**Background**

Machine builders buy our arms and fit them into their own welding, handling and machine-tending cells. They need a floor-mounted six-axis industrial arm for parts and tools of up to 12 kg. It runs from a separate cabinet, which exists already. Cells work round the clock, among dust and splashed coolant.

**Goals**

- Payload 12 kg, held continuously in any position, with its centre up to 50 mm ahead of the tool face and 50 mm off that face's axis.
- Reach 1,550 mm, from the vertical axis to the wrist centre.
- Travel and speed, at least:

| Axis | Travel | Speed |
|---|---|---|
| J1, waist | 300° | 130°/s |
| J2, shoulder | 180° | 90°/s |
| J3, elbow | 210° | 150°/s |
| J4, forearm roll | 300° | 390°/s |
| J5, wrist bend | 230° | 330°/s |
| J6, tool turn | 600° | 460°/s |

- Repeatability ±0.1 mm.

**Constraints**

- 300 arms a year.
- Mass at most 210 kg, for the cell builders' lifting gear.
- It stands on a plinth 420 mm square, with four M16 anchors on a 310 mm square. Of its foot, only the supply connection may overhang, at the back.
- Tool face to ISO 9409-1-50-4-M6.
- The cabinet gives three-phase 220 V motor power, 24 V DC, and 5 V DC for signals. A stop removes the first two, and the arm must then hold its load.
- J1 to J3 must be kept within their travel even if the control fails.
- Cables that cross moving joints must be guarded and guided.
- Protection IP54.
- The maker has machining, sheet-metal, welding, painting and assembly shops. Outside firms supply castings, forgings, mouldings, extrusions, heat treatment, plating, electronics and drive components.

The designer's answer:

## What 12 kg asks of each axis

The load's centre lies up to √(210² + 50²) = 216 mm from the wrist centre, if the tool face stands 160 mm ahead of it. J5 must then hold 12 × 9.81 × 0.216 = 25.4 Nm, plus about 2.5 Nm for the wrist itself. The same 28 Nm falls on J4 when the wrist is bent square. J6 holds 12 × 9.81 × 0.05 = 5.9 Nm.

Stretched out level, the links and the load ask about 515 Nm of J2 and 192 Nm of J3. These are estimates from the link masses, to be confirmed on the first arm. J1's motor carries no weight, only inertia: about 85 kg·m² at full stretch, of which the load is 12 × 1.76² = 37.

## Where the joints stand

J2 stands 170 mm ahead of J1 and 490 mm above the floor. The lower arm is 650 mm long. J4 lies 200 mm above J3, and the wrist centre 705 mm along it. Reach is 170 + 650 + √(705² + 200²) = 1,553 mm.

| Choice | Alternative | Why it loses |
|---|---|---|
| J3 motor and reducer at the elbow | At the shoulder, with a parallel rod | It saves 6.7 × 9.81 × 0.65 = 43 Nm at J2, but a parallelogram locks within 180°, and 210° is asked |
| J1 motor 108 mm off the axis | Motor on the axis | Six cables of 6 to 14 mm need that place, in a tube of 44 mm bore |
| Trunk cables outside J2 and J3 | Inside, through hollow reducers | A hollow unit is larger (J1's is Ø222 for 1,200 Nm, J2's solid one Ø183 for 1,500 Nm), and the motors would have to leave the axes |
| J6 motor in the wrist | Motors at the elbow, with output bevel gears | 0.05 mm of play at 20 mm radius moves the load 0.05 / 20 × 210 = 0.5 mm |

## Six drives

| Axis | Holds, Nm | Rated / peak, Nm | Motor and reduction | Motor at top speed |
|---|---|---|---|---|
| J1 | 0 | 450 / 1,200 | 1.5 kW, 85/23 × 32.54 | 2,900 rpm at 145°/s |
| J2 | 515 | 600 / 1,500 | 2 kW, 121 | 2,120 rpm at 105°/s |
| J3 | 192 | 240 / 610 | 750 W, 126 | 3,570 rpm at 170°/s |
| J4 | 28 | 50 / 125 | 400 W, 40/30 × 50 | 4,900 rpm at 441°/s |
| J5 | 28 | 29 / 56 | 200 W, 80 | 5,000 rpm at 375°/s |
| J6 | 5.9 | 11 / 33 | 100 W, 50 | 4,350 rpm at 522°/s |

J1 to J3 get cycloidal reducers, whose own main bearings carry the links. J4 to J6 get strain-wave units, which are lighter. The J3 to J6 motors pass their rated 3,000 rpm at top speed, so they must be of a grade that allows it in short moves. At peak torque J1 reaches full speed in about 2.53 / (1,200 / 85) = 0.18 s, rotors left out.

Every motor has a 24 V brake that closes when power goes. J2's must hold 515 / 121 = 4.3 Nm at the motor shaft.

The forearm hangs on a crossed-roller bearing of 55 × 120 × 15. It bears 1,250 Nm static, against about 130 Nm at rest and 400 Nm at J3's peak torque.

## Iron below the elbow, aluminium beyond

Base, turret and lower arm are ductile iron for stiffness. J2 has 85 Nm in hand, and each kilogram one metre out takes 9.8 Nm of it, so the castings from the elbow outward are aluminium.

The lower arm is a closed box, about 90 × 68 with 7 mm walls at its waist. Less the two windows there, its section modulus is about 46,000 mm³. J2's peak torque gives 1,500,000 / 46,000 = 33 MPa in bending.

## Making 300 a year

| Pieces | Material | Process | What it asks of the shape |
|---|---|---|---|
| Base, turret, lower arm | ductile iron | cored sand casting, milled | draft, 3 mm stock, openings for core prints |
| Elbow, forearm, wrist, covers | A356 | sand casting, milled | the same; screw columns tied to the walls |
| Centre gear, pinion | 16MnCr5 | turned, hobbed, case-hardened, ground | run-out for the hob |
| Stop posts, tool flange | 42CrMo4 | turned from heat-treated bar | round forms |
| Cable tube, J4 shaft and spacer, idle ring | C45 | turned | round forms |
| Belt adjuster | C45 | milled from flat bar | a plain block |
| Encoder board | FR4 | etched and fitted by an outside firm | a flat board |
| J4 ring and liner, J6 adapter, pulleys | 6061-T6 | turned; pulley grooves milled | round forms |
| Brackets and plates | S235; the base's closing plate DC01 | laser-cut, some bent | one gauge per piece |
| Arm caps | 5052-H32 | laser-cut | flat discs |

Dies for large castings don't suit 300 a year; sand patterns do. Motors, reducers, bearings, belts, seals, connectors and conduits are bought.

## Cables across five turning joints

Under J1 the harness lies in a loose metre-long turn between two ties, which takes up the twist. Two trunks, Ø14 and Ø10, cross J2 and then J3 in a Ø32 corrugated conduit at each joint. The conduit ends turn in swivel clamps, so the conduits bend without twisting.

Four leads pass through J4's 22 mm liner. J6's two take a loose turn round J5 under a cover.

## If the control fails

J1 to J3 each run against a Ø22 steel post in a polyurethane buffer. J1's post stands 202 mm out. The lug is 26 mm wide and the buffer Ø32, so they meet about 8° short of half a turn, near 172°.

J2's posts take the most from a stalled drive: 1,500 / 0.118 = 12.7 kN at peak torque. In a crash J1 brings 85 × 2.53² / 2 = 272 J to a 5 mm buffer: at least 272 / 0.005 = 54 kN on average. Post, lug and buffer must be worked out for that. J4 has a hardened pin in a groove. J5 and J6 have only the control's limits.

## Building and opening it

Assembly goes from the floor up:

1. J1 reducer into the turret, then the base and the cable tube.
2. J1 motor and connector plate.
3. J2 reducer, lower arm, J2 motor.
4. Elbow with the J3 reducer, then its motor.
5. J4 reducer, forearm bearing and belt drive.
6. Forearm, wrist, J5 and J6 drives, tool flange.
7. Covers.

The clamps and their grommets are split, so the harness can be tested whole before it is laid in. Each belt is reached under one cover; to change J4's, the leads that run into its shaft are first unplugged under a side cover. Reducers are centred by pilots and held by screw friction, without dowels, so an axis is zeroed again after its motor or reducer is changed. Slots 6.35 mm wide take a gauge key for that.

## Check against the brief

| Target | Verdict |
|---|---|
| 12 kg at 50 / 50 mm, held continuously | Met by calculation but for J5: its 28 of 29 Nm rests on an estimated wrist, so it isn't shown |
| Reach 1,550 mm | Met, 1,553 mm |
| Travel | Met: 340, 200, 235, 340, 260 and 720° |
| Speed | Met by the drives' ratings: 145, 105, 170, 441, 375 and 522°/s, if the J3 to J6 motors are ordered for up to 5,000 rpm |
| Repeatability ±0.1 mm | To be tested |
| Mass 210 kg | Met: specified at 170 kg by estimate, but the links add up to about 184 kg, so the specified figure must rise to that |
| Plinth and anchors | Met: feet 372 mm square, holes on 310 mm; only the connector box overhangs |
| Tool face | Met: Ø63, the standard's four M6, three more M6 between them and a 6 mm dowel hole, all on a 50 mm circle |
| 220 V, 24 V and 5 V supply | Met: 220 V motors, 24 V brakes, 5 V encoders; J2's 33 A peak runs over 40 A contacts |
| Holds its load after a stop | To be tested with the chosen brakes; J2's must be ordered for over 4.3 Nm |
| J1 to J3 limited | Posts fitted; a full-speed crash is to be worked out, then tested |
| Cables guarded and guided | Met across the joints; conduit bends to be settled, conduit life to be tested |
| IP54 | Not met as drawn: splash can enter the base through the cable tube and the deck's drains; to be tested once both are cured |
| 300 a year | The processes suit it; the shops' hours are still to be worked out |
| Round-the-clock work | Not shown: reducer life and motor heat need the buyers' duty cycle |

The trade-offs, some still open:

- **J1 gear play.** The teeth are thinned by 0.1 mm on each gear. That gives 0.2 / 85 / 32.54 × 1,713 = 0.12 mm at the tool face when the load reverses, over half of the ±0.1 mm band. The reducers' lost motion comes on top: their makers must state it, and it must be added up before release.
- **Conduit bends.** Where they rest on the links, the conduits bend to an estimated 95 mm radius at J2 and 71 mm at J3, below the 112 mm that I'd want. J3's needs a grade made for 70 mm. The clamps must move to widen both, or the makers must allow these bends, also for the Ø14 trunk (71 / 14 = 5 diameters).
- **The turret's tray is open.** Splash can enter the cable tube's mouth, 11 mm above the gear housing's roof. It can also pass the 3 mm gap under the turret, and run through the deck's four drains into the base. A drain in the base's closing plate lets it down to the plinth, which needs a hole there, but these are the weak places for IP54. They can't stay so: before release, a sealed hood on the turret must cover the mouth, hoses must lead the deck's drains outside, and the arm must pass the IP54 test. The J1 motor leaves the hood only about 5 mm beside the tube.
- **J5 has little in hand.** A longer gripper means a lighter part. If the wrist itself asks more than 29 − 25.4 = 3.6 Nm, J5 needs a larger reducer.

The model doesn't have the required changes yet: it still specifies 170 kg, and it lacks the turret's sealed hood and the hoses for the deck's drains.

design.py (build123d, millimetres) builds the pieces and their assembly, and ends with product, the parts list, where each made piece names the folder of its shop programs. Its other words: bodies: what moves as one, the first standing still; joins: how the copies of a body hold; joints: a tree, each at 0 in the pose drawn; couples: gears, screws, belts and cables; cables: drawn only; order: each copy with the way it comes from, and how far; show: about six seconds of the product at work; stands: false if it is held, hung or bolted down; mounted: what a wall, door or bench holds; yearly: how many are made in a year; spec: the ratings, loads, sizes and flows of such a product; drives: what moves each axis; tools: tool points with their payload. Part 1 of 4:

FILE: design.py
"""Six-axis floor-mounted arm, 12 kg payload, 1,550 mm reach."""

import math
from collections import namedtuple
from functools import cache

from build123d import *


def facing(normal, x_dir):
    """Planes that look one way, by the point that they pass through."""
    return lambda x=0, y=0, z=0: Plane((x, y, z), x_dir=x_dir, z_dir=normal)


top, under = facing((0, 0, 1), (1, 0, 0)), facing((0, 0, -1), (1, 0, 0))
far, near = facing((0, 1, 0), (1, 0, 0)), facing((0, -1, 0), (1, 0, 0))
front, rear = facing((1, 0, 0), (0, 1, 0)), facing((-1, 0, 0), (0, 1, 0))


def polar(radius, degrees):
    return radius * math.cos(math.radians(degrees)), radius * math.sin(math.radians(degrees))


def ring(circle, count, start=0):
    return tuple(polar(circle / 2, start + 360 * k / count) for k in range(count))


def grid(xs, ys):
    return tuple((x, y) for x in xs for y in ys)


def oblong(width, height, radius, x=0, y=0):
    """The corners (x, y, radius) of a rounded rectangle."""
    return [(x + i * width / 2, y + j * height / 2, radius) for i, j in ((-1, -1), (1, -1), (1, 1), (-1, 1))]


def mirrored(half):
    """An outline that is symmetric about x, from its corners on the -y side."""
    return [*half, *((x, -y, *r) for x, y, *r in reversed(half) if y)]


Screws = namedtuple("Screws", "m length grip points standard", defaults=[((0, 0),), "ISO4762"])
Motor = namedtuple("Motor", "frame body cap_d cap flange pilot spigot shaft_d shaft key socket screws end_screw")
Reducer = namedtuple("Reducer", "flange_d body_d rear_d output_d nose flange_from flange_to length hole floor bore case_screws output_screws")
Pulley = namedtuple("Pulley", "teeth bore flat")
Bearing = namedtuple("Bearing", "bore outside width")
ORing = namedtuple("ORing", "bore cord")
Receptacle = namedtuple("Receptacle", "flange barrel_d height neck_d screws")
Cover = namedtuple("Cover", "outer room screws height")

# Axes
J2_X, J2_Z = 170, 490
ARM_LENGTH, ELBOW_RISE, FORE_LENGTH, HAND_LENGTH = 650, 200, 705, 160
ARM_LEAN, FORE_PITCH = 14, 9
ARM = Pos(J2_X, 0, J2_Z) * Rot(0, -ARM_LEAN, 0)
ELBOW = ARM * Pos(0, 0, ARM_LENGTH) * Rot(0, ARM_LEAN - FORE_PITCH, 0)
FORE = ELBOW * Pos(0, 0, ELBOW_RISE)
WRIST = FORE * Pos(FORE_LENGTH, 0, 0)

# Shop practice
DRAFT, STOCK = 1.5, 3  # of castings
LEAD_IN, FIT = 0.5, 0.03  # chamfer of seats; a pilot's play, which comes off the shaft
PRESS, FLOAT = 0.01, 0.015  # a support bearing's inner ring is tight (k5) and its outer ring slides (H7)
SEAL_LEAD_IN, SEAL_LEAD_ANGLE = 1.2, 30  # a side, where an O-ring is pushed into a bore
MARK_LENGTH, MARK_WIDTH, MARK_DEPTH = 22, 6.35, 2.5  # zero marks: a gauge key enters the slots of both links when an axis is at its zero
END_PLAY = 0.3  # behind a support bearing's outer ring: the reducer alone locates each shaft
PITCH = {3: 0.5, 4: 0.7, 5: 0.8, 6: 1, 8: 1.25, 10: 1.5}
CLEARANCE = {3: 3.4, 4: 4.5, 5: 5.5, 6: 6.6, 8: 9, 10: 11}
COUNTERBORE = {3: 6.5, 4: 8, 5: 10, 6: 11, 8: 15, 10: 18}
HEAD = {3: (5.5, 2.5), 4: (7, 3), 5: (8.5, 4), 6: (10, 5), 8: (13, 6), 10: (16, 8)}  # ISO 4762: head, key
NUT = {4: (7, 3.2), 8: (13, 6.8)}  # ISO 4032: across flats, height
COUNTERSINK = 2.24  # ISO 10642: head to thread
KEYS = {8: (3, 1.4), 11: (4, 1.8), 14: (5, 2.3), 19: (6, 2.8), 22: (6, 2.8), 35: (3, 1.4)}  # DIN 6885: width, depth in the hub; the 35 shaft is a thin tube
THIN_SHEET, SHEET, PLATE = 1.9, 3.04, 4.76  # stock gauges
CENTRE = ((0, 0),)

# Servo motors, each with brake and absolute encoder
J1_MOTOR = Motor(130, 137, 88, 45, 13, 110, 6, 22, 55, 36, 24, Screws(8, 25, 13, ring(145, 4, 45)), Screws(6, 16, 3.5))
J2_MOTOR = J1_MOTOR._replace(body=170, end_screw=Screws(6, 45, 32))
J3_MOTOR = Motor(80, 110, 56, 28, 9, 70, 3, 19, 35, 22, 10, Screws(5, 16, 9, ring(90, 4, 45)), Screws(5, 45, 34))
J4_MOTOR = Motor(60, 93, 42, 22, 7, 50, 3, 14, 30, 20, 7, Screws(4, 14, 7, ring(70, 4, 45)), None)
J5_MOTOR = J4_MOTOR._replace(body=78, shaft_d=11)
J6_MOTOR = Motor(40, 70, 30, 18, 5, 30, 2.5, 8, 25, 12, 6, Screws(3, 10, 5, ring(46, 4, 45)), Screws(3, 12, 6))
STATOR_SHARE, AIR_GAP = 0.7, 0.5
SHAFT_COLLAR = 4  # from the pilot's face to the shaft's shoulder

# Reducers: z runs from the output face toward the input
J1_REDUCER = Reducer(222, 182, 182, 150, 7, 30, 52, 68, 72, 18, 52, Screws(8, 40, 22, ring(204, 8)), Screws(10, 40, 24, ring(118, 8, 22.5)))
J2_REDUCER = Reducer(183, 160, 160, 140, 8, 36, 57, 70, 38, 14, 0, Screws(6, 35, 21, ring(171, 12, 15)), Screws(10, 40, 24, ring(100, 10)))
J3_REDUCER = Reducer(133, 113, 113, 94, 7, 26, 42, 60, 32, 10, 0, Screws(5, 25, 16, ring(123, 12, 15)), Screws(8, 35, 20, ring(68, 8)))
J4_REDUCER = Reducer(92, 92, 74, 55, 26, 26, 38, 50, 44, 16, 29, Screws(4, 20, 12, ring(83, 12, 15)), Screws(5, 25, 17, ring(42, 8, 22.5)))
J5_REDUCER = Reducer(79, 63, 48, 46, 4, 26, 31, 34, 24, 14, 0, Screws(4, 12, 5, ring(71, 8, 22.5)), Screws(5, 16, 8, ring(27, 6)))
J6_REDUCER = J5_REDUCER._replace(length=37, case_screws=Screws(4, 16, 8, ring(71, 8, 22.5)), output_screws=Screws(4, 12, 4.5, ring(22, 6)))
RATIOS = {"J1": 32.54, "J2": 121, "J3": 126, "J4": 50, "J5": 80, "J6": 50}
J1_SPIGOT = (93, 5)  # under the carrier
J1_SLEEVE = (110, 80, 70, 3)  # input flange: diameter, top, pilot and its height
J4_HUB = (54, 58, 35, 2)  # wave generator's flange: diameter, end, recess and its depth
J4_CUP_D, J4_COLLAR_D = 63, 54  # flexspline, and the collar in it that holds the seal
J5_SHAFT_END, J5_MOUTH = 47, 27  # the input shaft's end, and the flexspline's, under the input cover
GREASE_WAYS = {J1_REDUCER: (6, ring(83, 3)), J2_REDUCER: (10, ring(56, 3)), J3_REDUCER: (6, ring(41, 3))}  # through each carrier, for the gaps round its cranks and discs
GREASE_ROOM = 3  # behind each output face, where the ways meet the outlet

# Bearings and seals
GEAR_BEARING, SHAFT_BEARING, IDLE_BEARING = Bearing(60, 78, 10), Bearing(35, 47, 7), Bearing(55, 72, 9)
J4_INPUT_BEARING, J5_INPUT_BEARING, J5_PILOT_BEARING = Bearing(40, 52, 7), Bearing(15, 24, 5), Bearing(8, 16, 5)  # in the reducers; those in the input covers have contact seals
# The forearm's crossed-roller ring bears 1,250 Nm static; the loaded forearm asks 130 Nm at rest and 400 at J3's peak torque
FORE_BEARING, FORE_RACE = Bearing(55, 120, 15), (84, 90, 7)  # rollers: inside, outside and width
FORE_OUTER_SCREWS, FORE_INNER_SCREWS = Screws(5, 20, 9.5, ring(105, 8, 22.5)), Screws(5, 25, 13, ring(65, 8))
TUBE_SEAL, J4_SEAL, SEAL_PRESS = Bearing(50, 65, 8), Bearing(35, 47, 7), 0.3
SNAP_RING = Bearing(52, 62, 2)  # DIN 471 for a 55 shaft
BIG_MOTOR_RING, J3_MOTOR_RING, TUBE_RING = ORing(114, 2), ORing(72, 2), ORing(56, 2)
J1_CASE_RING, J2_CASE_RING, J3_CASE_RING, J4_CASE_RING = ORing(178, 2), ORing(156, 2), ORing(109, 2), ORing(70, 2)  # each is a millimetre smaller than its groove
J1_OUTPUT_RING, J2_OUTPUT_RING, J3_OUTPUT_RING = ORing(98, 2), ORing(80, 2), ORing(52, 2)  # inside the screw circles
J6_MOTOR_RING, J6_CASE_RING = ORing(32, 1.5), ORing(54, 1.5)
GROOVE_DEPTH, GROOVE_WIDTH = 0.75, 1.4  # times the cord
PLUG = Screws(8, 8, 0, standard="ISO4026")  # grease goes in on a reducer's motor side and out behind its output; taper plugs set in sealant, drawn as set screws

# End stops of J1 to J3: a steel post sunk in a bored seat, in a polyurethane buffer that is renewed after a crash; it is met some 2 degrees past the range
POST_D, POST_SEAT, POST_HEAD, POST_HEIGHT, POST_SCREW = 22, 20, (26, 3), 20, Screws(6, 40, 31)
POST_BOSS_D, POST_BOSS_DEPTH = 36, 40
BUFFER = (POST_D, 32, POST_HEIGHT - POST_HEAD[1])

# Base
DRUM_R, DRUM_HEIGHT, BASE_WALL = 181, 180, 6.5
FOOT_SPAN, FOOT_SIZE, FOOT_HEIGHT, FOOT_CORNER, FOOT_RING_R = 372, 140, 25, 18, 184
BOX_HEIGHT = 156
BOX_PLAN = mirrored([(-313, -160, 8), (-235, -160, 8), (-193, -115, 8), (-100, -115, 0)])
BOX_ROOM = mirrored([(-299, -151, 6), (-239, -151, 6), (-197, -106, 6), (-120, -106, 0)])
DECK, DECK_RIM, DECK_FLAT_R = (68, 88), (129, 140), 100  # underside and top, round the boss and at the wall: a cone, as stiff against tilting as the reducer on it
BOX_ARCH = 100  # top of the opening from the box into the drum
DECK_BOSS_D, CARRIER_Z = 154, 90
BASE_FLOOR, BASE_LEDGE, BASE_MOUTH_D = 7, 18, 280
BASE_SOLE, BASE_RIM, BASE_FOOT = under(), top(z=DRUM_HEIGHT), top(z=FOOT_HEIGHT - 2)
DECK_TOP, DECK_UNDER = top(z=CARRIER_Z), under(z=CARRIER_Z - J1_REDUCER.output_screws.grip)
ANCHORS, ANCHOR_D, ANCHOR_SEAT_D = grid((-155, 155), (-155, 155)), 18, 34  # for M16
DRAINS, DRAIN_D = ring(184, 4, 45), 9  # in the deck, and one in the closing plate
J1_OUTLET_AT, OUTLET_NOTCH = (0, -38), (14, 18, 7)  # under the deck; the cable tube's flange is notched for it
OUTLET_Z, HOSE_D = 72, 8  # a hose leads the old grease to a capped union in the drum's far side
OUTLET_ELBOW, OUTLET_UNION, UNION_THREAD = (11, 12, 7, 13), (14, 14), 10  # across, height, the branch's height and reach; across and height
BASE_DOWELS, BASE_DOWEL_D = grid((165,), (-115, 115)), 10
CLOSING_D, CLOSING_SINK = 312, 5
CLOSING_SCREWS = Screws(4, 8, THIN_SHEET, ring(296, 6, 30), "ISO7380")
PANEL = rear(x=-307, z=80)
PANEL_SIZE, PANEL_WINDOW = (270, 124, 11), (236, 88, 10)
PANEL_SCREWS = Screws(5, 12, PLATE, grid((-125, -42, 42, 125), (-53, 53)), "ISO7380")
STOP_SEAT, STOP_BOSS = top(x=-202, z=BOX_HEIGHT + 3), (46, POST_BOSS_D, 16, 5)

# Connectors, encoder board and cable entries
POWER_SOCKET_AT, SIGNAL_SOCKET_AT, EARTH_AT = (-60, -14), (-88, 26), (-40, 26)
POWER_SOCKET, POWER_WINDOW, POWER_INSERT = (113, 43, 29), (82, 35, 3), 14  # size 16 B bulkhead housing
POWER_SCREWS = Screws(4, 10, 5, grid((-51.5, 51.5), (-16, 16)))
ROUND_SOCKET = Receptacle(28, 23, 24, 20, Screws(3, 8, 3, grid((-10.5, 10.5), (-10.5, 10.5))))  # M23
ARM_SOCKET = Receptacle(51, 44, 24, 41, Screws(3, 8, 3, grid((-19.85, 19.85), (-19.85, 19.85))))  # MIL-DTL-5015, shell 28
SOCKET_NECK, SOCKET_PLAY = 8, 0.5
EARTH_SCREW, EARTH_WASHER = Screws(8, 20, 1.8), (8.4, 16, 1.6)  # the stud, driven from inside; its nut takes the cabinet's earth lead
LUG_D, LUG_THICKNESS, LUG_REACH, LUG_BARREL = 15, 1, 12, (5.5, 13)
LOCK_WASHER = (8.4, 15, 0.8)  # DIN 6798 A
BOARD_AT, BOARD_SIZE, BOARD_THICKNESS, BOARD_STANDOFF = (50, 0), (100, 70, 3), 1.6, 12
BOARD_SCREWS = Screws(3, 6, BOARD_THICKNESS, grid((-45, 45), (-30, 30)), "ISO7380")
BOARD_HOLE_D, STANDOFF_D = 3.2, 4.2
CELL_AT, CELL_PEGS, CELL_PEG_D = (30, 0), ((6, 23.2), (-6, -23.2)), 2.6  # AA holder
BOARD_PLUGS = {"cabinet": (-33, 0), "J1": (-12, 20), "J2": (-12, -20), "arm": (8, 0)}

# The two trunks cross J2 and J3 in a corrugated polyurethane conduit each, 26 inside; its ends turn in swivel clamps, whose headings set its arc
CONDUIT_D, CONDUIT_BEND = 32, 3.1
CLAMP_SIZE, CLAMP_RING_R, CLAMP_SCREWS = (58, 30, 4), 20, Screws(4, 16, 11.5, grid((-24, 24), (0,)))  # the conduit leaves along y
TRUNKS, TRUNK_RIM = {"arm power": (5.5, 0), "arm signal": (-7.5, 0)}, (36, 2)  # their holes in the grommet that closes each clamp
TRUNK_TURNS = (-100, -100, -80, 160)  # of the grommets, from turret to cap, so that the trunks lie untwisted

# J1 gear stage and cable tube
MODULE, PINION_TEETH, GEAR_TEETH, BACKLASH = 2, 23, 85, 0.1
J1_MOTOR_ANGLE = 118
J1_CASE_ANGLE = J1_MOTOR_ANGLE - 112.5  # the pinion lies between two case screws
J1_MOTOR_AT = polar(MODULE * (PINION_TEETH + GEAR_TEETH) / 2, J1_MOTOR_ANGLE)
GEAR_Z = CARRIER_Z + J1_SLEEVE[1]
GEAR_FACE, GEAR_SHOULDER = (10, 26), 30
GEAR_SCREWS = Screws(5, 30, 20, ring(94, 6))
PINION_HUB_D, PINION_FACE = 38, (15, 33)
PINION_LENGTH = J1_MOTOR.shaft - J1_MOTOR.spigot - SHAFT_COLLAR + 0.5
PINION_WASHER = (6.6, 30, 3)
TUBE_BORE, TUBE_LENGTH, TUBE_FLANGE_D = 44, 156, 86
TUBE_NOSE, TUBE_PLAY = (46.4, 4), 0.1  # the seal's lead-in and its h11 shaft, DIN 3760
TUBE_SCREWS = Screws(4, 12, 5, ring(74, 4, 45))
TIE_SEAT, TIE_SEAT_SIZE = top(x=-39, z=223), (28, 28, 6, 4)  # the post that takes the harness's pull and twist, above the tube
TIE_POST, TIE_POST_BEND = (6, 22, 16, 20), 3  # heel, reach, height and width
TIE_SCREWS = Screws(4, 8, SHEET, grid((0,), (-5, 5)))
TIE_Z, TIE_WIDTH, TIE_THICKNESS, TIE_HEAD = 6.5, 4.8, 1.3, (8, 5, 1)
TIE_TAB, TAB_AT, TAB_TIE = (6, 17, 108, 20), (-15, 13), 96  # as the post; it holds the harness to the connector plate, and the tie lies so far along it
# Between its two ties the harness lies a metre long in a loose, greased turn under the deck, which takes J1's twist and lets the connector plate come out
HARNESS_LOOP = [(-165, -15, 70), (-62, -106, 40), (46, -106, 36), (106, -46, 36), (106, 46, 36), (46, 104, 36), (-98, 100, 38), (-98, 0, 29)]
# The cables in the tube: x, y and diameter
HARNESS = {"J1 power": (-9, -10, 11), "J2 power": (-11, 4, 11), "arm power": (9, -9, 14), "J1 signal": (-6, 15, 6), "J2 signal": (3, 16, 6), "arm signal": (12, 5, 10)}

# Turret
TURRET_R, TURRET_Z, TURRET_RIM_Z, TURRET_WALL = 179, 183, 222, 7
TURRET_FLOOR, GEAR_ROOF = (200, 208), 211  # undersides and tops
SKIRT = under(z=CARRIER_Z + J1_REDUCER.flange_to).rotated((0, 0, J1_CASE_ANGLE))
SKIRT_D, SKIRT_FLANGE, SKIRT_NECK_D, PINION_POCKET = 226, 28, 198, (56, 152)
SKIRT_SEAT = [(J1_REDUCER.rear_d, 58), (GEAR_BEARING.outside + FLOAT, 68 + END_PLAY), (TUBE_SEAL.outside, 77), (54, 90)]
J1_MOTOR_PAD, J1_PAD_SIZE = top(*J1_MOTOR_AT, 222), 134
J1_MOTOR_SEAT = [(J1_MOTOR.pilot, J1_MOTOR.spigot + 1)]
TRAY_SIDE = [(-168, 198, 14), (53, 198, 12), (48, 285, 30), (10, 345, 0), (-201, 345, 0)]
TRAY_NEAR, TRAY_FAR = 185, 186
TRAY_RIM_Z, TRAY_RIM_SLOPE = 302, 1.5
TRAY_HORN = [(-30, 294, 0), (60, 294, 0), (60, 314, 0), (2, 314, 14)]  # the near rim rises toward the mound
TRAY_ROOM = [(-230, TURRET_WALL - TRAY_NEAR, 0), (-16, TURRET_WALL - TRAY_NEAR, 10), (-16, -44, 10), (44, -30, 16), (44, 48, 10), (70, 48, 10), (70, TRAY_FAR - TURRET_WALL, 0), (-230, TRAY_FAR - TURRET_WALL, 0)]
TRAY_CORNER_ROOM = [(-6, 210, 4), (40, 210, 4), (37, 268, 20), (23, 301, 4), (-6, 301, 4)]
TRAY_ROOM_TOP = 365
TRAY_BACK = [(-159, 190, 0), (100, 190, 0), (100, 400, 0), (-206, 400, 0)]  # inside the rear wall
# z, then x and y of the rear, near and front corners, and y on the far side
MOUND = [(200, -8, -166, 104, -138, 164, -46, 132), (240, -8, -168, 104, -140, 174, -46, 128), (280, -8, -163, 88, -130, 182, -40, 92),
         (320, 2, -142, 68, -114, 163, -38, 48), (355, 44, -88, 82, -74, 138, -35, 31), (392, 66, -40, 86, -38, 110, -28, 25)]
MOUND_BULGE, BULGE_NEAR, BULGE_EDGE = [(24, 226, 0), (104, 226, 0), (104, 286, 30), (66, 320, 30), (24, 320, 0)], 140, 14
SUPPORT_SIDE = [(62, 200, 0), (170, 200, 0), (211, 258, 30), (262, 416, 14), (244, 462, 0), (82, 470, 0), (60, 385, 60)]
SUPPORT_NEAR, SUPPORT_FAR = 43, 37
MOUND_CEILING = (338, 27, -107, 76, -89, 147, -36, 36)
SUPPORT_ROOM = [(66, 226, 0), (176, 226, 8), (202, 263, 20), (252, 418, 0), (170, 450, 0), (84, 440, 0), (66, 360, 0)]
STOP_LUG_SIDE, STOP_LUG_HALF = [(183, 162, 4), (207, 162, 4), (213, 268, 5), (170, 268, 0), (170, 190, 0), (183, 190, 3)], 21
STOP_FACES, STOP_TONGUE = under(x=196, z=TURRET_Z - 1), (26, 44, 14)  # the lug's end is milled to this width, by two cuts so long and wide
EAR_SIDE, EAR_REACH = oblong(54, 28, 9, 147, 236), 153
EAR_FOOT = oblong(46, 20, 0, 147, 222)  # fills the wedge of sand under the ears
SHOULDER_R = 99.5
SHOULDER_NEAR, SHOULDER_FAR = near(J2_X, -46, J2_Z), far(J2_X, 40, J2_Z)
J2_OUTPUT_Y = -75
SHOULDER_SEAT, SHOULDER_ROOM = [(185, 28), (J2_REDUCER.rear_d, 44)], (150, 64)
J2_MOTOR_SEAT = [(J2_MOTOR.pilot, J2_MOTOR.spigot + 1), (60, 30)]
J2_STOP_R, J2_STOP_ANGLES = 118, (-74, 160)
J2_STOPS = tuple(polar(J2_STOP_R, angle) for angle in J2_STOP_ANGLES)
J2_STOP_WEB = mirrored([(92, -24, 0), (J2_STOP_R, -17, 0)])  # ties the rear stop's boss to the shoulder
J2_PLUG_Y, J2_PLUG_ANGLE = 6, 135
J1_PLUG_SEAT = top(-72, -15, GEAR_ROOF)
BRACKET_PAD = far(74, SHOULDER_FAR.origin.Y, 360)
BRACKET_SCREWS = Screws(6, 16, PLATE, grid((0,), (-10, 10)))
BRACKET_HEEL, BRACKET_CORNER, BRACKET_DROP, BRACKET_BEND = 13, 22, 20, 5  # the foot's edges, from the middle of its screws
BRACKET_LEAN, BRACKET_CLAMP_AT = 30, (70, 43)  # the leg leans back from the J2 motor; the clamp's place, above the screws and along the leg

# Lower arm: the origin lies on J2, z runs to J3
ARM_PARTING, ARM_NEAR, ARM_FAR, ARM_WALL = -128, -188, -120, 7
ARM_SIDE = [(-86, -10, 0), (88, -10, 0), (84, 60, 50), (-3, 185, 150), (-6, 500, 230), (108, 714, 65), (-56, 714, 65), (-102, 445, 500), (-85, 100, 300)]
ARM_ROOM = [(-72, 90, 10), (42, 90, 8), (-11, 183, 150), (-14, 502, 230), (20, 570, 8), (-72, 570, 8), (-94, 445, 500)]
ARM_RAMP = [(-5, -130, 0), (105, -188, 90), (160, -188, 0), (160, -200, 0), (-20, -200, 0), (-20, -130, 0)]  # z, y
HUB_R, HUB_NEAR, HUB_FAR = 95, -133, -49
SCOOP_FLOOR = [(-76, -20, 0), (79, -20, 0), (73, 44, 40), (5, 122, 45), (-69, 100, 45)]
SCOOP_MOUTH = [(-79, -20, 0), (84, -20, 0), (77, 55, 40), (2, 166, 45), (-74, 132, 50)]
# z, rear and front x, y of the far face, and how far the front leans in
ROOT_WEB = [(30, -76, 74, -71, 12), (100, -76, 48, -72, 32), (140, -78, 24, -79, 27), (180, -81, 4, -99, 15), (225, -84, -10, -123, 3)]
ARM_LUG = [(-2, 80, 0), (24, 80, 0), (32, 125, 5), (-2, 129, 5)]
DIMPLE = [(-52, 598, 10), (26, 590, 10), (-16, 490, 4), (-82, 490, 4)]
DIMPLE_DEPTH = 8
ARM_PIP, ARM_PIP_HEIGHT = (12, 22, 5, -23, 364), 3  # a small boss above the pad
HUB_INNER, HUB_OUTER = far(y=HUB_FAR), near(y=HUB_NEAR)
HUB_SEAT = [(164, 19), (J2_REDUCER.output_d, HUB_FAR - J2_OUTPUT_Y)]
SHOULDER_CAP_D, HEAD_CAP_D = 142, 102
HUB_POCKET = [(SHOULDER_CAP_D + 1, PLATE), (120, J2_OUTPUT_Y - J2_REDUCER.output_screws.grip - HUB_NEAR)]
SHOULDER_CAP_SCREWS = Screws(3, 12, PLATE, ring(131, 4, 45), "ISO10642")
J3_OUTPUT_Y = -134
HEAD_INNER, HEAD_OUTER = far(y=ARM_FAR + 1, z=ARM_LENGTH), near(y=ARM_NEAR, z=ARM_LENGTH)
HEAD_SEAT = [(116, 9), (J3_REDUCER.output_d, ARM_FAR + 1 - J3_OUTPUT_Y)]
HEAD_POCKET = [(HEAD_CAP_D + 1, PLATE), (83, J3_OUTPUT_Y - J3_REDUCER.output_screws.grip - ARM_NEAR)]
HEAD_CAP_SCREWS = Screws(3, 12, PLATE, ring(92, 4, 45), "ISO10642")
CAP_EYE_AT, CAP_EYE_D = polar(31, 45), 8  # takes the hook that draws the head cap
J3_STOP = polar(96, 96)
CLAMP_PAD, CLAMP_PAD_SIZE = far(-52, ARM_FAR + 3, 320), (60, 200, 6)
CORE_WINDOW, WINDOW_SPACING = (36, 65, 4), 104  # two of the core's prints leave windows in that pad, which the clamp plate closes
CLAMP_PLATE, CLAMP_PLATE_BOW = (60, 204, 6), (12, 140, 100)  # its rear edge bows out under J3's clamp
CLAMP_PLATE_SCREWS = Screws(5, 12, PLATE, grid((-16, 16), (-93.5, -10.5, 10.5, 93.5)), "ISO10642")
TAIL_AT, TAIL_HOLE_D, TAIL_RIM = (-4, 30), 10, (13, 2)  # a grommet in the plate lets the earth tail into the arm
ARM_CLAMP_SPACING, ARM_CLAMP_TURN = 52, 10  # two clamps stand back to back about it: J2's looks at the hub, J3's behind the head
CORE_SEATS = (far(-38, -73, 125), far(-48, ARM_FAR + 3, 505))  # the core's end prints leave holes, which are bored and plugged
CORE_HOLE_D, CORE_PLUG, CORE_BOSS_D = 24, (30, 7, 1), 40  # the plug's diameter, height and wall
PAD = near(-51, ARM_NEAR - 1, 292)
PAD_SIZE, PAD_CROWN, PAD_HEIGHT = (82, 106, 12), (72, 92, 24, -3, 2), 50
PAD_TONGUE, PAD_TONGUE_HEIGHT = (68, 50, 8, 3, -56), 4
PAD_WINDOW = (50, 62, 14)
PAD_SCREWS = Screws(4, 12, PAD_TONGUE_HEIGHT, grid((-21, 27), (-70,)), "ISO10642")
PAD_TOP_SCREWS = Screws(4, 20, 12, grid((-18, 18), (39,)))
ARM_EARTH_AT, ARM_EARTH_SCREW = (23, -37), EARTH_SCREW._replace(length=16)  # on bare metal under the pad cover

# Elbow housing: the origin lies on J3, x runs along the forearm
BARREL_R, BARREL_END_R, ELBOW_HALF, ELBOW_WALL = 80, 72, 58, 6
BARREL_NEAR, BARREL_FAR = near(y=-117), far(y=60)
BARREL_SEAT, BARREL_ROOM = [(135, 25), (J3_REDUCER.rear_d, 44)], (104, 56)
J3_MOTOR_PAD, BARREL_MOUTH_D = far(y=-43), 114
J3_MOTOR_SEAT = [(J3_MOTOR.pilot, J3_MOTOR.spigot + 1), (44, 22)]
J3_PLUG_Y, J3_PLUG_ANGLE = -67, 150
ELBOW_BACK = rear(x=5, z=ELBOW_RISE)
ELBOW_SIDE = [(-34, 60, 0), (0, 0, 0), (72, 16, 0), (108, 71, 120), (166, 132, 30), (166, 195, 0), (118, 195, 0), (118, 262, 20), (1, 262, 0), (1, 89, 0)]
NOSE_BOSS_D, NOSE_BOSS_X = 112, 123  # round the J4 reducer's seat, inside, clear of the J4 motor's end
ELBOW_ROOM = [(-8, 50, 0), (70, 30, 0), (103, 76, 120), (150, 126, 10), (150, 165, 0), (NOSE_BOSS_X, 165, 0), (NOSE_BOSS_X, 195, 0), (111, 195, 0), (111, 255, 10), (16, 255, 6), (16, 86, 10)]
NOSE_R, NOSE_FROM, NOSE = 66, 112, front(x=182, z=ELBOW_RISE)
NOSE_SEAT = [(FORE_BEARING.outside, FORE_BEARING.width), (J4_REDUCER.flange_d + 2, 44), (J4_REDUCER.rear_d, 61)]
TOP_PADS, TOP_PAD_HALF = (oblong(74, 24, 5, 55, 259), oblong(40, 40, 5, 120, 254)), 42
J3_LUGS, J3_LUG_R = ((-5, 26), (76, 98.5)), 99  # degrees from x
SIDE_PADS = (near(63, -61, 180), far(63, 61, 180))
SIDE_COVER_SIZE, SIDE_COVER_HEIGHT, SIDE_WINDOW = (86, 100, 9), 14, (56, 70, 12)
SIDE_SCREWS = Screws(4, 16, 9, grid((-35, 35), (-42, 42)))
CAP_R, CAP_LENGTH = 70.5, 50
COVER_WALL, COVER_BOSS = 4, 13
CAP_SCREWS = Screws(4, 50, 42, ring(126, 4, 45))
CAP_SOCKETS, CAP_FLOOR = {ARM_SOCKET: (0, -34), ROUND_SOCKET: (-49, 0)}, 8
CAP_BRACKET_SEAT, CAP_BRACKET_SCREWS = top(-38, 27, CAP_LENGTH), Screws(4, 12, PLATE, grid((-12, 12), (0,)))
CAP_BRACKET_HEEL, CAP_BRACKET_CORNER, CAP_BRACKET_WIDTH, CAP_BRACKET_HEAD = 20, 30, 22, (40, 62, 4, 0, 6)
CAP_BRACKET_LEG, CAP_BRACKET_LEAN, CAP_CLAMP_TILT = 90, 15, 25  # to the middle of its head; the clamp looks along the barrel's back, and upward
# depth, half width, lower and upper edge from J4, corner radius
REAR_COVER = [(-STOCK, 58, -107, 61, 14), (15, 57, -105, 56, 16), (26, 56, -100, 50, 18), (38, 54, -87, 38, 22), (49, 48, -73, 20, 24), (57, 34, -57, 0, 22)]
REAR_COVER_SINK = (1, 1, 2, 3, 3.5, 4)  # of the hollow under each row
REAR_SCREWS = Screws(4, 20, 12, ((-51, 98), (51, 98), (-44, -44), (44, -44)))
BACK_SEAT = [(SHAFT_BEARING.outside + FLOAT, SHAFT_BEARING.width + END_PLAY), (43, 14)]
BACK_FACE = (140, 188, 10, 0, 15)  # milled for the cover
LEAD_HOLE_AT, LEAD_HOLE_D, LEAD_SPACING = (41, 16), 20, 6
GROMMET_LENGTH, GROMMET_RIM = 9, (23, 2)  # a barbed rubber plug that grips the four wrist leads before J4
GROMMET_TIGHT, GROMMET_BARB, LEAD_D = 0.4, 0.4, 4

# Belt stages, HTD 5M, 9 wide
BELT_PITCH, BELT_WIDTH, BELT_BACK, PITCH_LINE = 5, 9, 1.7, 0.57
PULLEY_WIDTH, PULLEY_FLANGE, PULLEY_LIP, PULLEY_GROOVE, PULLEY_GROOVE_DEPTH = 13, 1.5, 2.5, 3.175, 2.2
PULLEY_FLANK, PULLEY_TIP = 6, 0.5  # ISO 13050 H5M: each flank opens by so many degrees, and the tips are rounded for the belt's tooth roots
J4_MOTOR_PULLEY, J4_SHAFT_PULLEY, J5_PULLEY = Pulley(30, 14, False), Pulley(40, 35, True), Pulley(24, 11, False)
SET_SCREW, SHAFT_FLAT = Screws(4, 10, 0, standard="ISO4026"), (6.35, 20, 0.5)
SHAFT_KEY, SHAFT_KEY_DEPTH = (12, 3, 3), 1.8  # DIN 6885 A, under the J4 shaft pulley
J4_CENTRES, J5_CENTRES = 67, 152.5
J4_PULLEY_X, J5_PULLEY_Y = -3, 67
MOTOR_PLATE, PLATE_SLIDE, PLATE_HOLE_D = (62, 81, 3), 4, 50.4
PLATE_SCREWS = Screws(4, 10, SHEET, grid((-15, 15), (-35.5, 35.5)))
MOTOR_WINDOW = (68, 63, 4)
PLATE_LUG, PLATE_BEND = (20, 17, 35), 3  # width, height, and its inner face from the motor's axis
ADJUSTER, ADJUSTER_HEIGHT, ADJUSTER_X = (12, 30, 2), 8, 606
ADJUSTER_SCREWS, JACK_SCREW = Screws(4, 14, ADJUSTER_HEIGHT, grid((0,), (-9.5, 9.5))), Screws(4, 25, 0)

# J4 shaft, liner and output ring
J4_OUTPUT_X, RING_FROM, ROOT_X, RING_D = 176, 183, 205, 130
RING_SPIGOT, RING_PLAY = (80, 3), 0.1
SHAFT_D, SHAFT_BORE, SHAFT_END_X = 38, 29, -17
SHAFT_SCREWS = Screws(4, 12, 5, ring(46, 6))
SPACER_BORE, SPACER_D = 35.1, 39  # between the shaft's bearing and its pulley
LINER_D, LINER_BORE, LINER_FLANGE_D, LINER_FLANGE, LINER_END_X = 27, 22, 36, 2.5, -18
STOP_PIN, STOP_PIN_R, STOP_GROOVE, STOP_GROOVE_ANGLE = (8, 22), 52.5, (8.6, 6.5), 172  # the pin is pressed into the forearm bearing's outer ring
ROOT_DOWEL, ROOT_DOWEL_AT = (5, 12), ((0, 52),)

# Forearm: x as for the elbow, z from J4
ROOT = rear(x=ROOT_X)
CONE = [(65, ROOT_X - STOCK), (64, 228, 60), (47, 325, 350), (43, 400, 300), (43, 480)]
CONE_ROOM = [(16, 195), (16, 220), (35, 226, 8), (39, 325, 100), (37, 400, 300), (37, 480)]
# x, half width, half height, corner radius
FORK = [(385, 32, 32, 22), (425, 41, 39, 24), (465, 54, 43, 20), (500, 69, 47, 11), (545, 70, 54, 8), (600, 70, 55, 8), (775, 70, 55, 8)]
FORK_END, FORK_END_R, FORK_WALL = 764, 20, 6
FORK_GAP, CROTCH_X = 48, 600
FORK_SIDES = (near(y=-66), far(y=66))
CHEEK_POCKET, CHEEK_DEPTH = (237, 82, 10, 633.5), 8
PLATE_POCKET, PLATE_DEPTH = (76, 82, 6, 555), 18
FORK_WINDOW = (70, 72, 12, 550)
SCALLOP, SCALLOP_END = (40, 83.5), (34, 84, 312)  # radius, offset; and where it fades
ROOT_SCREWS = Screws(5, 20, 12, tuple(polar(57, a + b) for a in range(45, 360, 90) for b in (-5.5, 5.5)))  # each has a straight way along its scallop
SCREW_SEAT, SCREW_SEAT_R = (40, 11.5), 47  # milled in each scallop
J5_OUTPUT_Y = 32
IDLE_SEAT = [(IDLE_BEARING.outside + FLOAT, 7 + END_PLAY), (67, 14)]
FORK_COVER = mirrored([(496, -26, 24), (526, -53, 40), (FORK_END - 2, -53, 19)])
FORK_COVER_CROWN = mirrored([(520, -18, 18), (548, -44.5, 30), (FORK_END - 8, -44.5, 14)])
FORK_COVER_HEIGHT, FORK_NOTCH = 19, (8, 16, 4)
FORK_CEILING = under(z=FORK_COVER_HEIGHT - COVER_WALL)
RELIEF_D, RELIEF_DEPTH, RELIEFS = 50, 1, grid((FORE_LENGTH - J5_CENTRES, FORE_LENGTH), (0,))  # milled in the cast ceiling over the J5 pulleys
FORK_SCREWS = Screws(4, 10, 3, grid((556, 618, 680, 742), (-45.5, 45.5)))
# The two J6 leads are gripped by a clip on the idle cheek and by a bush in the idle ring; between these a loose turn takes J5's swing
CLIP_SEAT, CLIP, CLIP_LEADS = near(606, CHEEK_DEPTH - 66, -6), (10, 24, 2, 0, 6), {"power": 14.5, "signal": 9.5}
CLIP_SCREW, CLIP_LEAD_Z = Screws(4, 16, 8), 4
WRIST_LOOP, WRIST_LOOP_Y = [(-58, 29), (32, 29), (32, -32), (-34, -32)], -74  # x and z from J5
BUSH, BUSH_RIM, BUSH_LEADS = (27, 10, 18), (36, 1.5), {"power": (2, 3.5), "signal": (6, -3.5)}  # bore and its depth, length

# Wrist: the origin lies in the wrist centre
WRIST_HALF, WRIST_NOSE, WRIST_EDGE = 46, front(x=112), 26
WRIST_SIDE = mirrored([(-47, -45, 44), (80, -53, 120), (116.5, -50, 0)])
WRIST_ROOM = mirrored([(-39, -38, 36), (90, -44, 0)])
WRIST_DRIVE, WRIST_IDLE, WRIST_BOSS_R = far(y=WRIST_HALF), near(y=-WRIST_HALF), 39
WRIST_SEAT = [(66, 11), (J5_REDUCER.output_d, WRIST_HALF - J5_OUTPUT_Y)]
IDLE_PILOT, IDLE_BORE, IDLE_SHOULDER = (38, 3), 31, (60, 5)
IDLE_HEIGHT, IDLE_SCREWS = 20.5, Screws(3, 25, 17, ring(46, 6))  # their heads are sunk
ADAPTER_D, ADAPTER_FACE, ADAPTER_SPIGOT = 93, 11, (58, 18)
J6_OUTPUT_X = 146
# Tool flange: ISO 9409-1-50-4-M6, with three more threads between the four
FLANGE_D, FLANGE_RECESS = 63, (31.5, 5)
FLANGE_BACK, FLANGE_HOLE_D = 3, 10
FLANGE_SCREWS, FLANGE_DOWEL, FLANGE_DOWEL_AT = Screws(6, 8, 0, ring(50, 8, 90)[1:]), (6, 8), ring(50, 1, 90)


# Features


def outline(corners):
    """A face in XY from corners (x, y) or (x, y, radius); radii shrink where a side is too short for them."""
    points = [Vector(c[0], c[1]) for c in corners]
    count = len(points)
    sides = [points[(k + 1) % count] - points[k] for k in range(count)]
    ways = [side.normalized() for side in sides]
    halves = [math.acos(max(-1, min(1, ways[k - 1].dot(ways[k])))) / 2 for k in range(count)]
    wanted = [(c[2] if len(c) > 2 else 0) * math.tan(h) for c, h in zip(corners, halves)]
    room = [min(1, side.length / max(wanted[k] + wanted[(k + 1) % count], 1e-9)) for k, side in enumerate(sides)]
    cuts = [wanted[k] * min(room[k - 1], room[k]) for k in range(count)]
    edges = []
    for k, point in enumerate(points):
        start, end = point + ways[k] * cuts[k], points[(k + 1) % count] - ways[k] * cuts[(k + 1) % count]
        if cuts[k] > 1e-6:
            middle = point + (ways[k] - ways[k - 1]).normalized() * cuts[k] * math.tan(halves[k] / 2)
            edges.append(Edge.make_three_point_arc(point - ways[k - 1] * cuts[k], middle, start))
        if (end - start).length > 1e-6:
            edges.append(Edge.make_line(start, end))
    face = Face(Wire(edges))
    return face if face.normal_at().Z > 0 else -face


def inset(corners, by):
    """The corners of an outline that runs anticlockwise, moved inward."""
    moved = []
    for before, corner, after in zip(corners[-1:] + corners[:-1], corners, corners[1:] + corners[:1]):
        a = Vector(before[1] - corner[1], corner[0] - before[0]).normalized()
        b = Vector(corner[1] - after[1], after[0] - corner[0]).normalized()
        shift = (a + b) * (by / (1 + a.dot(b)))
        moved.append((corner[0] + shift.X, corner[1] + shift.Y, corner[2] and max(corner[2] - by, 2)))
    return moved


def evened(rows, count):
    """Rows at even steps along the outline, on curves that pass through the given rows and never overshoot."""
    steps = [math.hypot(b[0] - a[0], max(abs(v - u) for u, v in zip(a[1:], b[1:]))) for a, b in zip(rows, rows[1:])]
    rates = [[(v - u) / step for u, v in zip(a, b)] for a, b, step in zip(rows, rows[1:], steps)]
    slopes = [rates[0], *([2 * p * q / (p + q) if p * q > 0 else 0 for p, q in zip(a, b)] for a, b in zip(rates, rates[1:])), rates[-1]]
    for i in range(count):
        run, k = sum(steps) * i / (count - 1), 0
        while k < len(steps) - 1 and run > steps[k]:
            run, k = run - steps[k], k + 1
        t, step = run / steps[k], steps[k]
        yield [(1 + 2 * t) * (1 - t) ** 2 * a + t * (1 - t) ** 2 * step * p + t * t * (3 - 2 * t) * b + t * t * (t - 1) * step * q
               for a, b, p, q in zip(rows[k], rows[k + 1], slopes[k], slopes[k + 1])]


def lofted(plane, section, rows, count=12):
    """A smooth solid along the plane's normal; each row holds a distance and the sizes that section() takes."""
    return Solid.make_loft([(plane.offset(at) * outline(section(*sizes))).outer_wire() for at, *sizes in evened(rows, count)])


def slab(plane, corners, above, below=0, edge=0, draft=DRAFT, keep=lambda edge: False):
    """A cast body, drafted to both sides of the plane; the edges of its ends are rounded, but for those to keep."""
    with BuildPart() as body:
        face = plane * outline(corners)
        for side, length in ((face, above), (-face, below)):
            if length:
                extrude(side, length, taper=draft)
        if edge:
            ends = body.faces().filter_by(plane).sort_by(Axis(plane.origin, plane.z_dir))
            fillet([e for end in ([ends[-1], ends[0]] if below else [ends[-1]]) for e in end.edges() if not keep(e)], edge)
    return body.part


def revolved(profile, plane=Plane.XY):
    """A solid of revolution about the plane's normal, from corners (radius, height)."""
    return plane.location * Solid.revolve(Plane.XZ * outline(profile), 360, Axis.Z)


def turned(profile, plane=Plane.XY, mode=Mode.ADD):
    revolve(plane.location * (Plane.XZ * outline(profile)), Axis(plane.origin, plane.z_dir), mode=mode)


def prism(plane, corners, height, mode=Mode.ADD):
    """An outline extruded from the plane, along its normal or, with a negative height, against it."""
    extrude(plane * outline(corners), height, dir=plane.z_dir, mode=mode)


def disc(d, start, end, edge=0):
    return [(0, start), (d / 2, start), (d / 2, end, edge), (0, end)]


def at(plane, point, height=0):
    """The plane, moved to a point on it and along its normal."""
    return Plane(plane.from_local_coords((*point, height)), x_dir=plane.x_dir, z_dir=plane.z_dir)


def sunk(plane, profile, points=CENTRE):
    add([revolved(profile, at(plane, point)) for point in points], mode=Mode.SUBTRACT)


def faced(plane, d, points=CENTRE, height=2 * STOCK):
    """Takes the stock off a round face."""
    sunk(plane, disc(d, 0, height), points)


def pocketed(plane, size, depth, height=2 * STOCK):
    prism(plane.offset(height), oblong(*size), -height - depth, Mode.SUBTRACT)


def bored(plane, steps):
    """A stepped bore, each step (diameter, depth from the plane) with a lead-in."""
    profile, level = [(0, 0)], 0
    for d, depth in steps:
        profile += [(d / 2 + LEAD_IN, -level), (d / 2, -level - LEAD_IN), (d / 2, -depth)]
        level = depth
    sunk(plane, [*profile, (0, -level)])


def seal_lead_in(plane, d):
    depth = SEAL_LEAD_IN / math.tan(math.radians(SEAL_LEAD_ANGLE))
    sunk(plane, [(0, 0), (d / 2 + SEAL_LEAD_IN, 0), (d / 2, -depth), (0, -depth)])


def spoke(plane, degrees, radius):
    """The plane, moved out along a radius, with its x along that radius."""
    return Plane(plane.from_local_coords((*polar(radius, degrees), 0)), x_dir=plane.from_local_coords((*polar(1, degrees), 0)) - plane.origin, z_dir=plane.z_dir)


# J2's zero has the lower arm upright, J3's the forearm square to it; J6's mark lines up with the tool flange's dowel hole
ZERO_MARKS = {"J1": (spoke(BASE_RIM, 90, 175), spoke(under(z=TURRET_Z), -90, 175)), "J2": (spoke(SHOULDER_NEAR, 200, 96), spoke(HUB_INNER, -200, 88)),
              "J3": (spoke(HEAD_INNER, 180, 63), spoke(BARREL_NEAR, 180, 73)), "J4": (spoke(NOSE, 0, 64), spoke(under(), 0, 71)),
              "J5": (spoke(at(FORK_SIDES[1], (FORE_LENGTH, 0)), 0, 67.5), spoke(WRIST_DRIVE, 0, 67.5)), "J6": (spoke(top(z=ADAPTER_FACE), 90, 53.5),)}


def zero_mark(plane, depth=MARK_DEPTH):
    prism(plane, oblong(MARK_LENGTH, MARK_WIDTH, MARK_WIDTH / 2), -depth, Mode.SUBTRACT)


def drill_point(d):
    return d / 2 / math.tan(math.radians(59))


def drilled(plane, d, depth, points=CENTRE):
    sunk(plane, [(0, 0), (d / 2, 0), (d / 2, -depth), (0, -depth - drill_point(d))], points)


def tap_drill(m):
    return round(m - PITCH[m] + 0.01, 1)


def thread_depths(screws):
    """Depths of the thread and of the drilled hole under it."""
    thread = math.ceil(screws.length - screws.grip + 1.6 * PITCH[screws.m])
    return thread, thread + round(4 * PITCH[screws.m]) / 2


def tapped(plane, screws, through=0):
    """Threads for the screws: blind, or through a wall of that thickness."""
    r, core = screws.m / 2, tap_drill(screws.m) / 2
    thread, hole = thread_depths(screws)
    blind = [(0, 0), (r, 0), (r, -thread), (core, -thread), (core, -hole), (0, -hole - drill_point(2 * core))]
    sunk(plane, disc(screws.m, 0, -through) if through else blind, screws.points)

def cleared(plane, screws, above=0):
    """Holes for the screws, from the face that their heads bear on; counterbored so far above it."""
    r, seat = CLEARANCE[screws.m] / 2, COUNTERBORE[screws.m] / 2
    if screws.standard == "ISO10642":
        sink = COUNTERSINK * screws.m / 2
        head = [(0, 0), (sink, 0), (r, r - sink)]
    else:
        head = [(0, above), (seat, above), (seat, 0), (r, 0)] if above else [(0, 0), (r, 0)]
    sunk(plane, [*head, (r, -screws.grip), (0, -screws.grip)], screws.points)


def post_seat(plane):
    faced(plane, POST_BOSS_D + 8)
    bored(plane, [(POST_D, POST_SEAT)])
    tapped(plane.offset(-POST_SEAT), POST_SCREW)


def socket_seat(plane, socket, thickness):
    sunk(plane, disc(socket.neck_d + SOCKET_PLAY, 0, -thickness))
    tapped(plane, socket.screws, through=thickness)


def cored(steps, plane):
    """The rough hole that a core leaves for a stepped bore."""
    profile, level = [(0, 2 * STOCK)], -2 * STOCK
    for d, depth in steps:
        profile += [(d / 2 - STOCK, -level), (d / 2 - STOCK, STOCK - depth)]
        level = depth - STOCK
    return revolved([*profile, (0, -level)], plane)


def keyway(bore, start, end, play=0):
    """The room of a DIN 6885 key on +x; with play, the key itself."""
    width, depth = KEYS[bore]
    return Solid.make_box(bore / 2 + depth - 10 * play, width - play, end - start, Plane((0, (play - width) / 2, start)))


def blend(builder, radius, where=lambda edge: True):
    """Rounds the corners that the last feature made."""
    fillet([e for e in builder.edges(Select.NEW) if where(e)], radius)


# Castings: each has an outer body with its machining stock, the room that its cores leave, and the finished piece


@cache
def base_outer():
    sole = top(z=-STOCK)
    drum_top = DRUM_HEIGHT + STOCK
    top_r = DRUM_R - (drum_top + STOCK) * math.tan(math.radians(1.1))
    pocket_r = top_r - BASE_WALL
    with BuildPart() as base:
        turned([(0, -STOCK), (DRUM_R, -STOCK), (top_r, drum_top), (0, drum_top)])
        add(slab(sole, BOX_PLAN, BOX_HEIGHT + STOCK, edge=5, draft=1.1))
        blend(base, 6, lambda e: e.center().Z > 0)
        foot = (FOOT_SPAN - FOOT_SIZE) / 2
        for x, y in grid((-foot, foot), (-foot, foot)):
            add(slab(sole, oblong(FOOT_SIZE, FOOT_SIZE, FOOT_CORNER, x, y), FOOT_HEIGHT + STOCK, edge=3, draft=2))
        add(slab(sole, oblong(120, 310, 0, -200), FOOT_HEIGHT + STOCK, edge=3, draft=2))
        turned([(0, -STOCK), (FOOT_RING_R, -STOCK), (FOOT_RING_R - 1, FOOT_HEIGHT - 2, 2), (0, FOOT_HEIGHT - 2)])
        add(slab(STOP_SEAT.offset(-6), oblong(*STOP_BOSS), 8, draft=2))
        boss_top = CARRIER_Z + STOCK
        turned([(0, drum_top), (pocket_r, drum_top), (pocket_r - 1.2, DECK_RIM[1], 8), (DECK_FLAT_R, DECK[1], 10),
                (DECK_BOSS_D / 2 + 1, DECK[1], 4), (DECK_BOSS_D / 2, boss_top), (0, boss_top)], mode=Mode.SUBTRACT)
    return base.part


@cache
def base_room():
    inner_r, boss_z = DRUM_R - BASE_WALL - 1.5, DECK_UNDER.origin.Z - STOCK
    with BuildPart() as room:
        prism(top(z=BASE_FLOOR), BOX_ROOM, BOX_HEIGHT - BASE_WALL - BASE_FLOOR)
        fillet(room.edges().filter_by(Plane.XY), 4)
        turned(disc(2 * DRUM_R - 4, BOX_ARCH, DRUM_HEIGHT), mode=Mode.SUBTRACT)
        turned(disc(2 * inner_r - 12, DECK[0], DRUM_HEIGHT), mode=Mode.SUBTRACT)
        turned(disc(CLOSING_D + 20, 0, BASE_LEDGE), mode=Mode.SUBTRACT)
        prism(STOP_SEAT, oblong(STOP_BOSS[0] + 2, POST_BOSS_D, 12, 7), -POST_BOSS_DEPTH, Mode.SUBTRACT)
        turned([(0, -2 * STOCK), (BASE_MOUTH_D / 2, -2 * STOCK), (BASE_MOUTH_D / 2, BASE_LEDGE), (inner_r, BASE_LEDGE, 6), (inner_r - 1.5, DECK_RIM[0], 6), (DECK_FLAT_R + 3, DECK[0], 20),
                (DECK_BOSS_D / 2 + 6, DECK[0], 6), (DECK_BOSS_D / 2, boss_z), (TUBE_BORE / 2, boss_z), (TUBE_BORE / 2, CARRIER_Z + 2 * STOCK), (0, CARRIER_Z + 2 * STOCK)])
        prism(PANEL.offset(-20), oblong(*PANEL_WINDOW), 30)
    return room.part


def outlet_seat():
    return far(y=DRUM_R - 1, z=OUTLET_Z)


def make_base():
    with BuildPart() as base:
        add(base_outer())
        add(base_room(), mode=Mode.SUBTRACT)
        split(bisect_by=BASE_SOLE, keep=Keep.BOTTOM)
        split(bisect_by=BASE_RIM, keep=Keep.BOTTOM)
        bored(BASE_SOLE, [(CLOSING_D + 2, CLOSING_SINK)])
        tapped(BASE_SOLE.offset(-CLOSING_SINK), CLOSING_SCREWS)
        drilled(BASE_SOLE, ANCHOR_D, FOOT_HEIGHT + 1, ANCHORS)
        drilled(BASE_SOLE, BASE_DOWEL_D, 15, BASE_DOWELS)
        faced(BASE_FOOT, ANCHOR_SEAT_D, ANCHORS)
        drilled(top(z=DECK[1]), DRAIN_D, DECK[1] - DECK[0] + 1, DRAINS)
        faced(DECK_UNDER, DECK_BOSS_D + 12)
        cleared(DECK_UNDER, J1_REDUCER.output_screws)
        tapped(DECK_UNDER, TUBE_SCREWS)
        grease_port(at(DECK_UNDER, J1_OUTLET_AT), 20)
        sunk(outlet_seat(), disc(UNION_THREAD, 0, -10))
        ring_groove(DECK_UNDER, TUBE_RING)
        faced(DECK_TOP, DECK_BOSS_D + 6)
        bored(DECK_TOP, [(J1_SPIGOT[0], J1_SPIGOT[1] + GREASE_ROOM), (TUBE_SEAL.bore, 30)])
        post_seat(STOP_SEAT)
        zero_mark(ZERO_MARKS["J1"][0])
        pocketed(PANEL, (PANEL_SIZE[0] + 2, PANEL_SIZE[1] + 2, PANEL_SIZE[2] + 1), 0, 10)
        tapped(PANEL, PANEL_SCREWS, through=10)
    return base.part


def mound_section(rear_x, rear_y, near_x, near_y, front_x, front_y, far_y, wall=0):
    size = -rear_y / 8
    corners = [(rear_x - 5, 0, 0), (rear_x, rear_y, size), (near_x, near_y, 3 * size), (front_x, front_y, size), (front_x + 3, 0, 0), (near_x + 12, far_y, size), (max(rear_x, 58) + 3, far_y - 4, size / 3)]
    return inset(corners, wall) if wall else corners


def tray_rim():
    return Plane((0, 0, TRAY_RIM_Z), x_dir=(1, 0, 0), z_dir=(0, *polar(1, 90 + TRAY_RIM_SLOPE)))


@cache
def tray_block():
    """The tray, as high as the print of its core."""
    return slab(near(), TRAY_SIDE, TRAY_NEAR, TRAY_FAR, edge=7, keep=lambda e: e.center().Z > TRAY_RIM_Z + 25)


@cache
def turret_outer():
    shoulder = near(J2_X, 0, J2_Z)
    near_y, far_y = STOCK - SHOULDER_NEAR.origin.Y, SHOULDER_FAR.origin.Y + STOCK
    with BuildPart() as turret:
        add(tray_block())
        split(bisect_by=tray_rim(), keep=Keep.BOTTOM)
        add(tray_block() & extrude(near(y=-110) * outline(TRAY_HORN), TRAY_NEAR, dir=(0, -1, 0), mode=Mode.PRIVATE))
        rim_r, skirt_z = TURRET_R - TURRET_WALL, SKIRT.origin.Z - STOCK
        flange_z = SKIRT.origin.Z + SKIRT_FLANGE
        turned([(0, skirt_z), (SKIRT_D / 2, skirt_z), (SKIRT_D / 2, flange_z, 3), (SKIRT_NECK_D / 2, flange_z + 3, 5), (SKIRT_NECK_D / 2, TURRET_FLOOR[0], 8), (rim_r, TURRET_FLOOR[0], 4), (rim_r, TURRET_Z),
                (TURRET_R, TURRET_Z, 2), (TURRET_R, TURRET_RIM_Z - 6, 8), (TURRET_R - 30, TURRET_RIM_Z + 2), (0, TURRET_RIM_Z + 16)])
        turned(disc(PINION_POCKET[0] + 2 * TURRET_WALL, TURRET_FLOOR[1], SKIRT.origin.Z + 1, 6), top(*J1_MOTOR_AT))
        add(lofted(Plane.XY, mound_section, MOUND))
        add(slab(near(y=-100), MOUND_BULGE, BULGE_NEAR - 100, edge=BULGE_EDGE, keep=lambda e: e.center().X < 30 or e.center().Z < 230))
        add(slab(near(), SUPPORT_SIDE, SUPPORT_NEAR, SUPPORT_FAR, edge=7))
        turned([(0, near_y), (SHOULDER_R - 1, near_y), (SHOULDER_R, 0), (SHOULDER_R - 1.5, -far_y, 10), (0, -far_y)], shoulder)
        blend(turret, 5)
        add(slab(near(), EAR_SIDE, EAR_REACH, EAR_REACH, edge=4))
        add(slab(near(), EAR_FOOT, EAR_REACH, EAR_REACH) & revolved(disc(2 * TURRET_R - 12, TURRET_Z, TURRET_RIM_Z + 10)))
        add(slab(near(), STOP_LUG_SIDE, STOP_LUG_HALF, STOP_LUG_HALF))
        for point in J2_STOPS:
            turned([(0, near_y), (POST_BOSS_D / 2, near_y), (21, 0), (18, -10, 4), (0, -10)], at(shoulder, point))
        add(slab(shoulder.rotated((0, -J2_STOP_ANGLES[1], 0)), J2_STOP_WEB, near_y - STOCK - 1, 8))
        add(slab(far(BRACKET_PAD.origin.X, 0, BRACKET_PAD.origin.Z), oblong(26, 46, 10), far_y))
    return turret.part


@cache
def turret_room():
    floor = top(z=TURRET_FLOOR[1])
    pad_z = J1_MOTOR_PAD.origin.Z + STOCK
    with BuildPart() as room:
        prism(floor, TRAY_ROOM, TRAY_ROOM_TOP - TURRET_FLOOR[1])
        add(slab(near(), TRAY_BACK, TRAY_NEAR, TRAY_FAR), mode=Mode.INTERSECT)
        add(lofted(Plane.XY, lambda *sizes: mound_section(*sizes, wall=TURRET_WALL + 4), [(TURRET_FLOOR[1] + 1, *MOUND[0][1:]), *MOUND[1:4], MOUND_CEILING], 8))
        prism(near(y=SUPPORT_FAR - TURRET_WALL - 1), SUPPORT_ROOM, SUPPORT_FAR + SUPPORT_NEAR - 2 * TURRET_WALL - 2)
        prism(near(y=-110), TRAY_CORNER_ROOM, TRAY_NEAR - TURRET_WALL - 110)
        prism(near(y=-90), inset(MOUND_BULGE, TURRET_WALL + 4), BULGE_NEAR - TURRET_WALL - 4 - 90)
        turned(disc(2 * SHOULDER_R - 4, -50, 50), near(J2_X, 0, J2_Z), Mode.SUBTRACT)
        turned(disc(POST_BOSS_D, 0, -POST_BOSS_DEPTH, 12), at(SHOULDER_NEAR, J2_STOPS[0]), Mode.SUBTRACT)
        prism(BRACKET_PAD, oblong(22, 42, 10), -21, Mode.SUBTRACT)
        turned(disc(SKIRT_NECK_D, 190, GEAR_ROOF, 2), mode=Mode.SUBTRACT)
        turned(disc(GEAR_BEARING.outside + 12, 190, pad_z), mode=Mode.SUBTRACT)
        prism(top(*J1_MOTOR_AT, 190), oblong(J1_PAD_SIZE, J1_PAD_SIZE, 10), pad_z - 190, Mode.SUBTRACT)
        add(cored([*SKIRT_SEAT[:2], (SKIRT_SEAT[3][0], 95)], SKIRT))
        turned(disc(PINION_POCKET[0], pad_z + 5, PINION_POCKET[1], 6), top(*J1_MOTOR_AT))
        add(cored([*SHOULDER_SEAT, (SHOULDER_ROOM[0] + 2 * STOCK, SHOULDER_ROOM[1] + STOCK), (J2_MOTOR_SEAT[1][0], 100)], SHOULDER_NEAR))
    return room.part


def radial(plane, degrees, radius, height):
    """A plane that looks outward from the plane's axis."""
    return Plane(plane.from_local_coords((*polar(radius, degrees), height)), x_dir=plane.z_dir, z_dir=plane.from_local_coords((*polar(1, degrees), 0)) - plane.origin)


J2_PLUG_SEAT = radial(near(J2_X, 0, J2_Z), J2_PLUG_ANGLE, SHOULDER_R, -J2_PLUG_Y)
J3_PLUG_SEAT = radial(near(), J3_PLUG_ANGLE, BARREL_R - 1, -J3_PLUG_Y)
J2_OUTLET, J3_OUTLET = HUB_OUTER.offset(-HUB_POCKET[1][1]), HEAD_OUTER.offset(-HEAD_POCKET[1][1])  # under the lower arm's caps


def grease_port(seat, depth):
    """A plug's thread, and the way from it into the gear room."""
    thread = thread_depths(PLUG)[0]
    sunk(seat, [(0, 2), (PLUG.m / 2, 2), (PLUG.m / 2, -thread), (tap_drill(PLUG.m) / 2, -thread), (tap_drill(PLUG.m) / 2, -depth), (0, -depth)])


def tongue_cuts():
    width, length, cut = STOP_TONGUE
    return [(length, cut, 6, 0, side * (width + cut) / 2) for side in (-1, 1)]
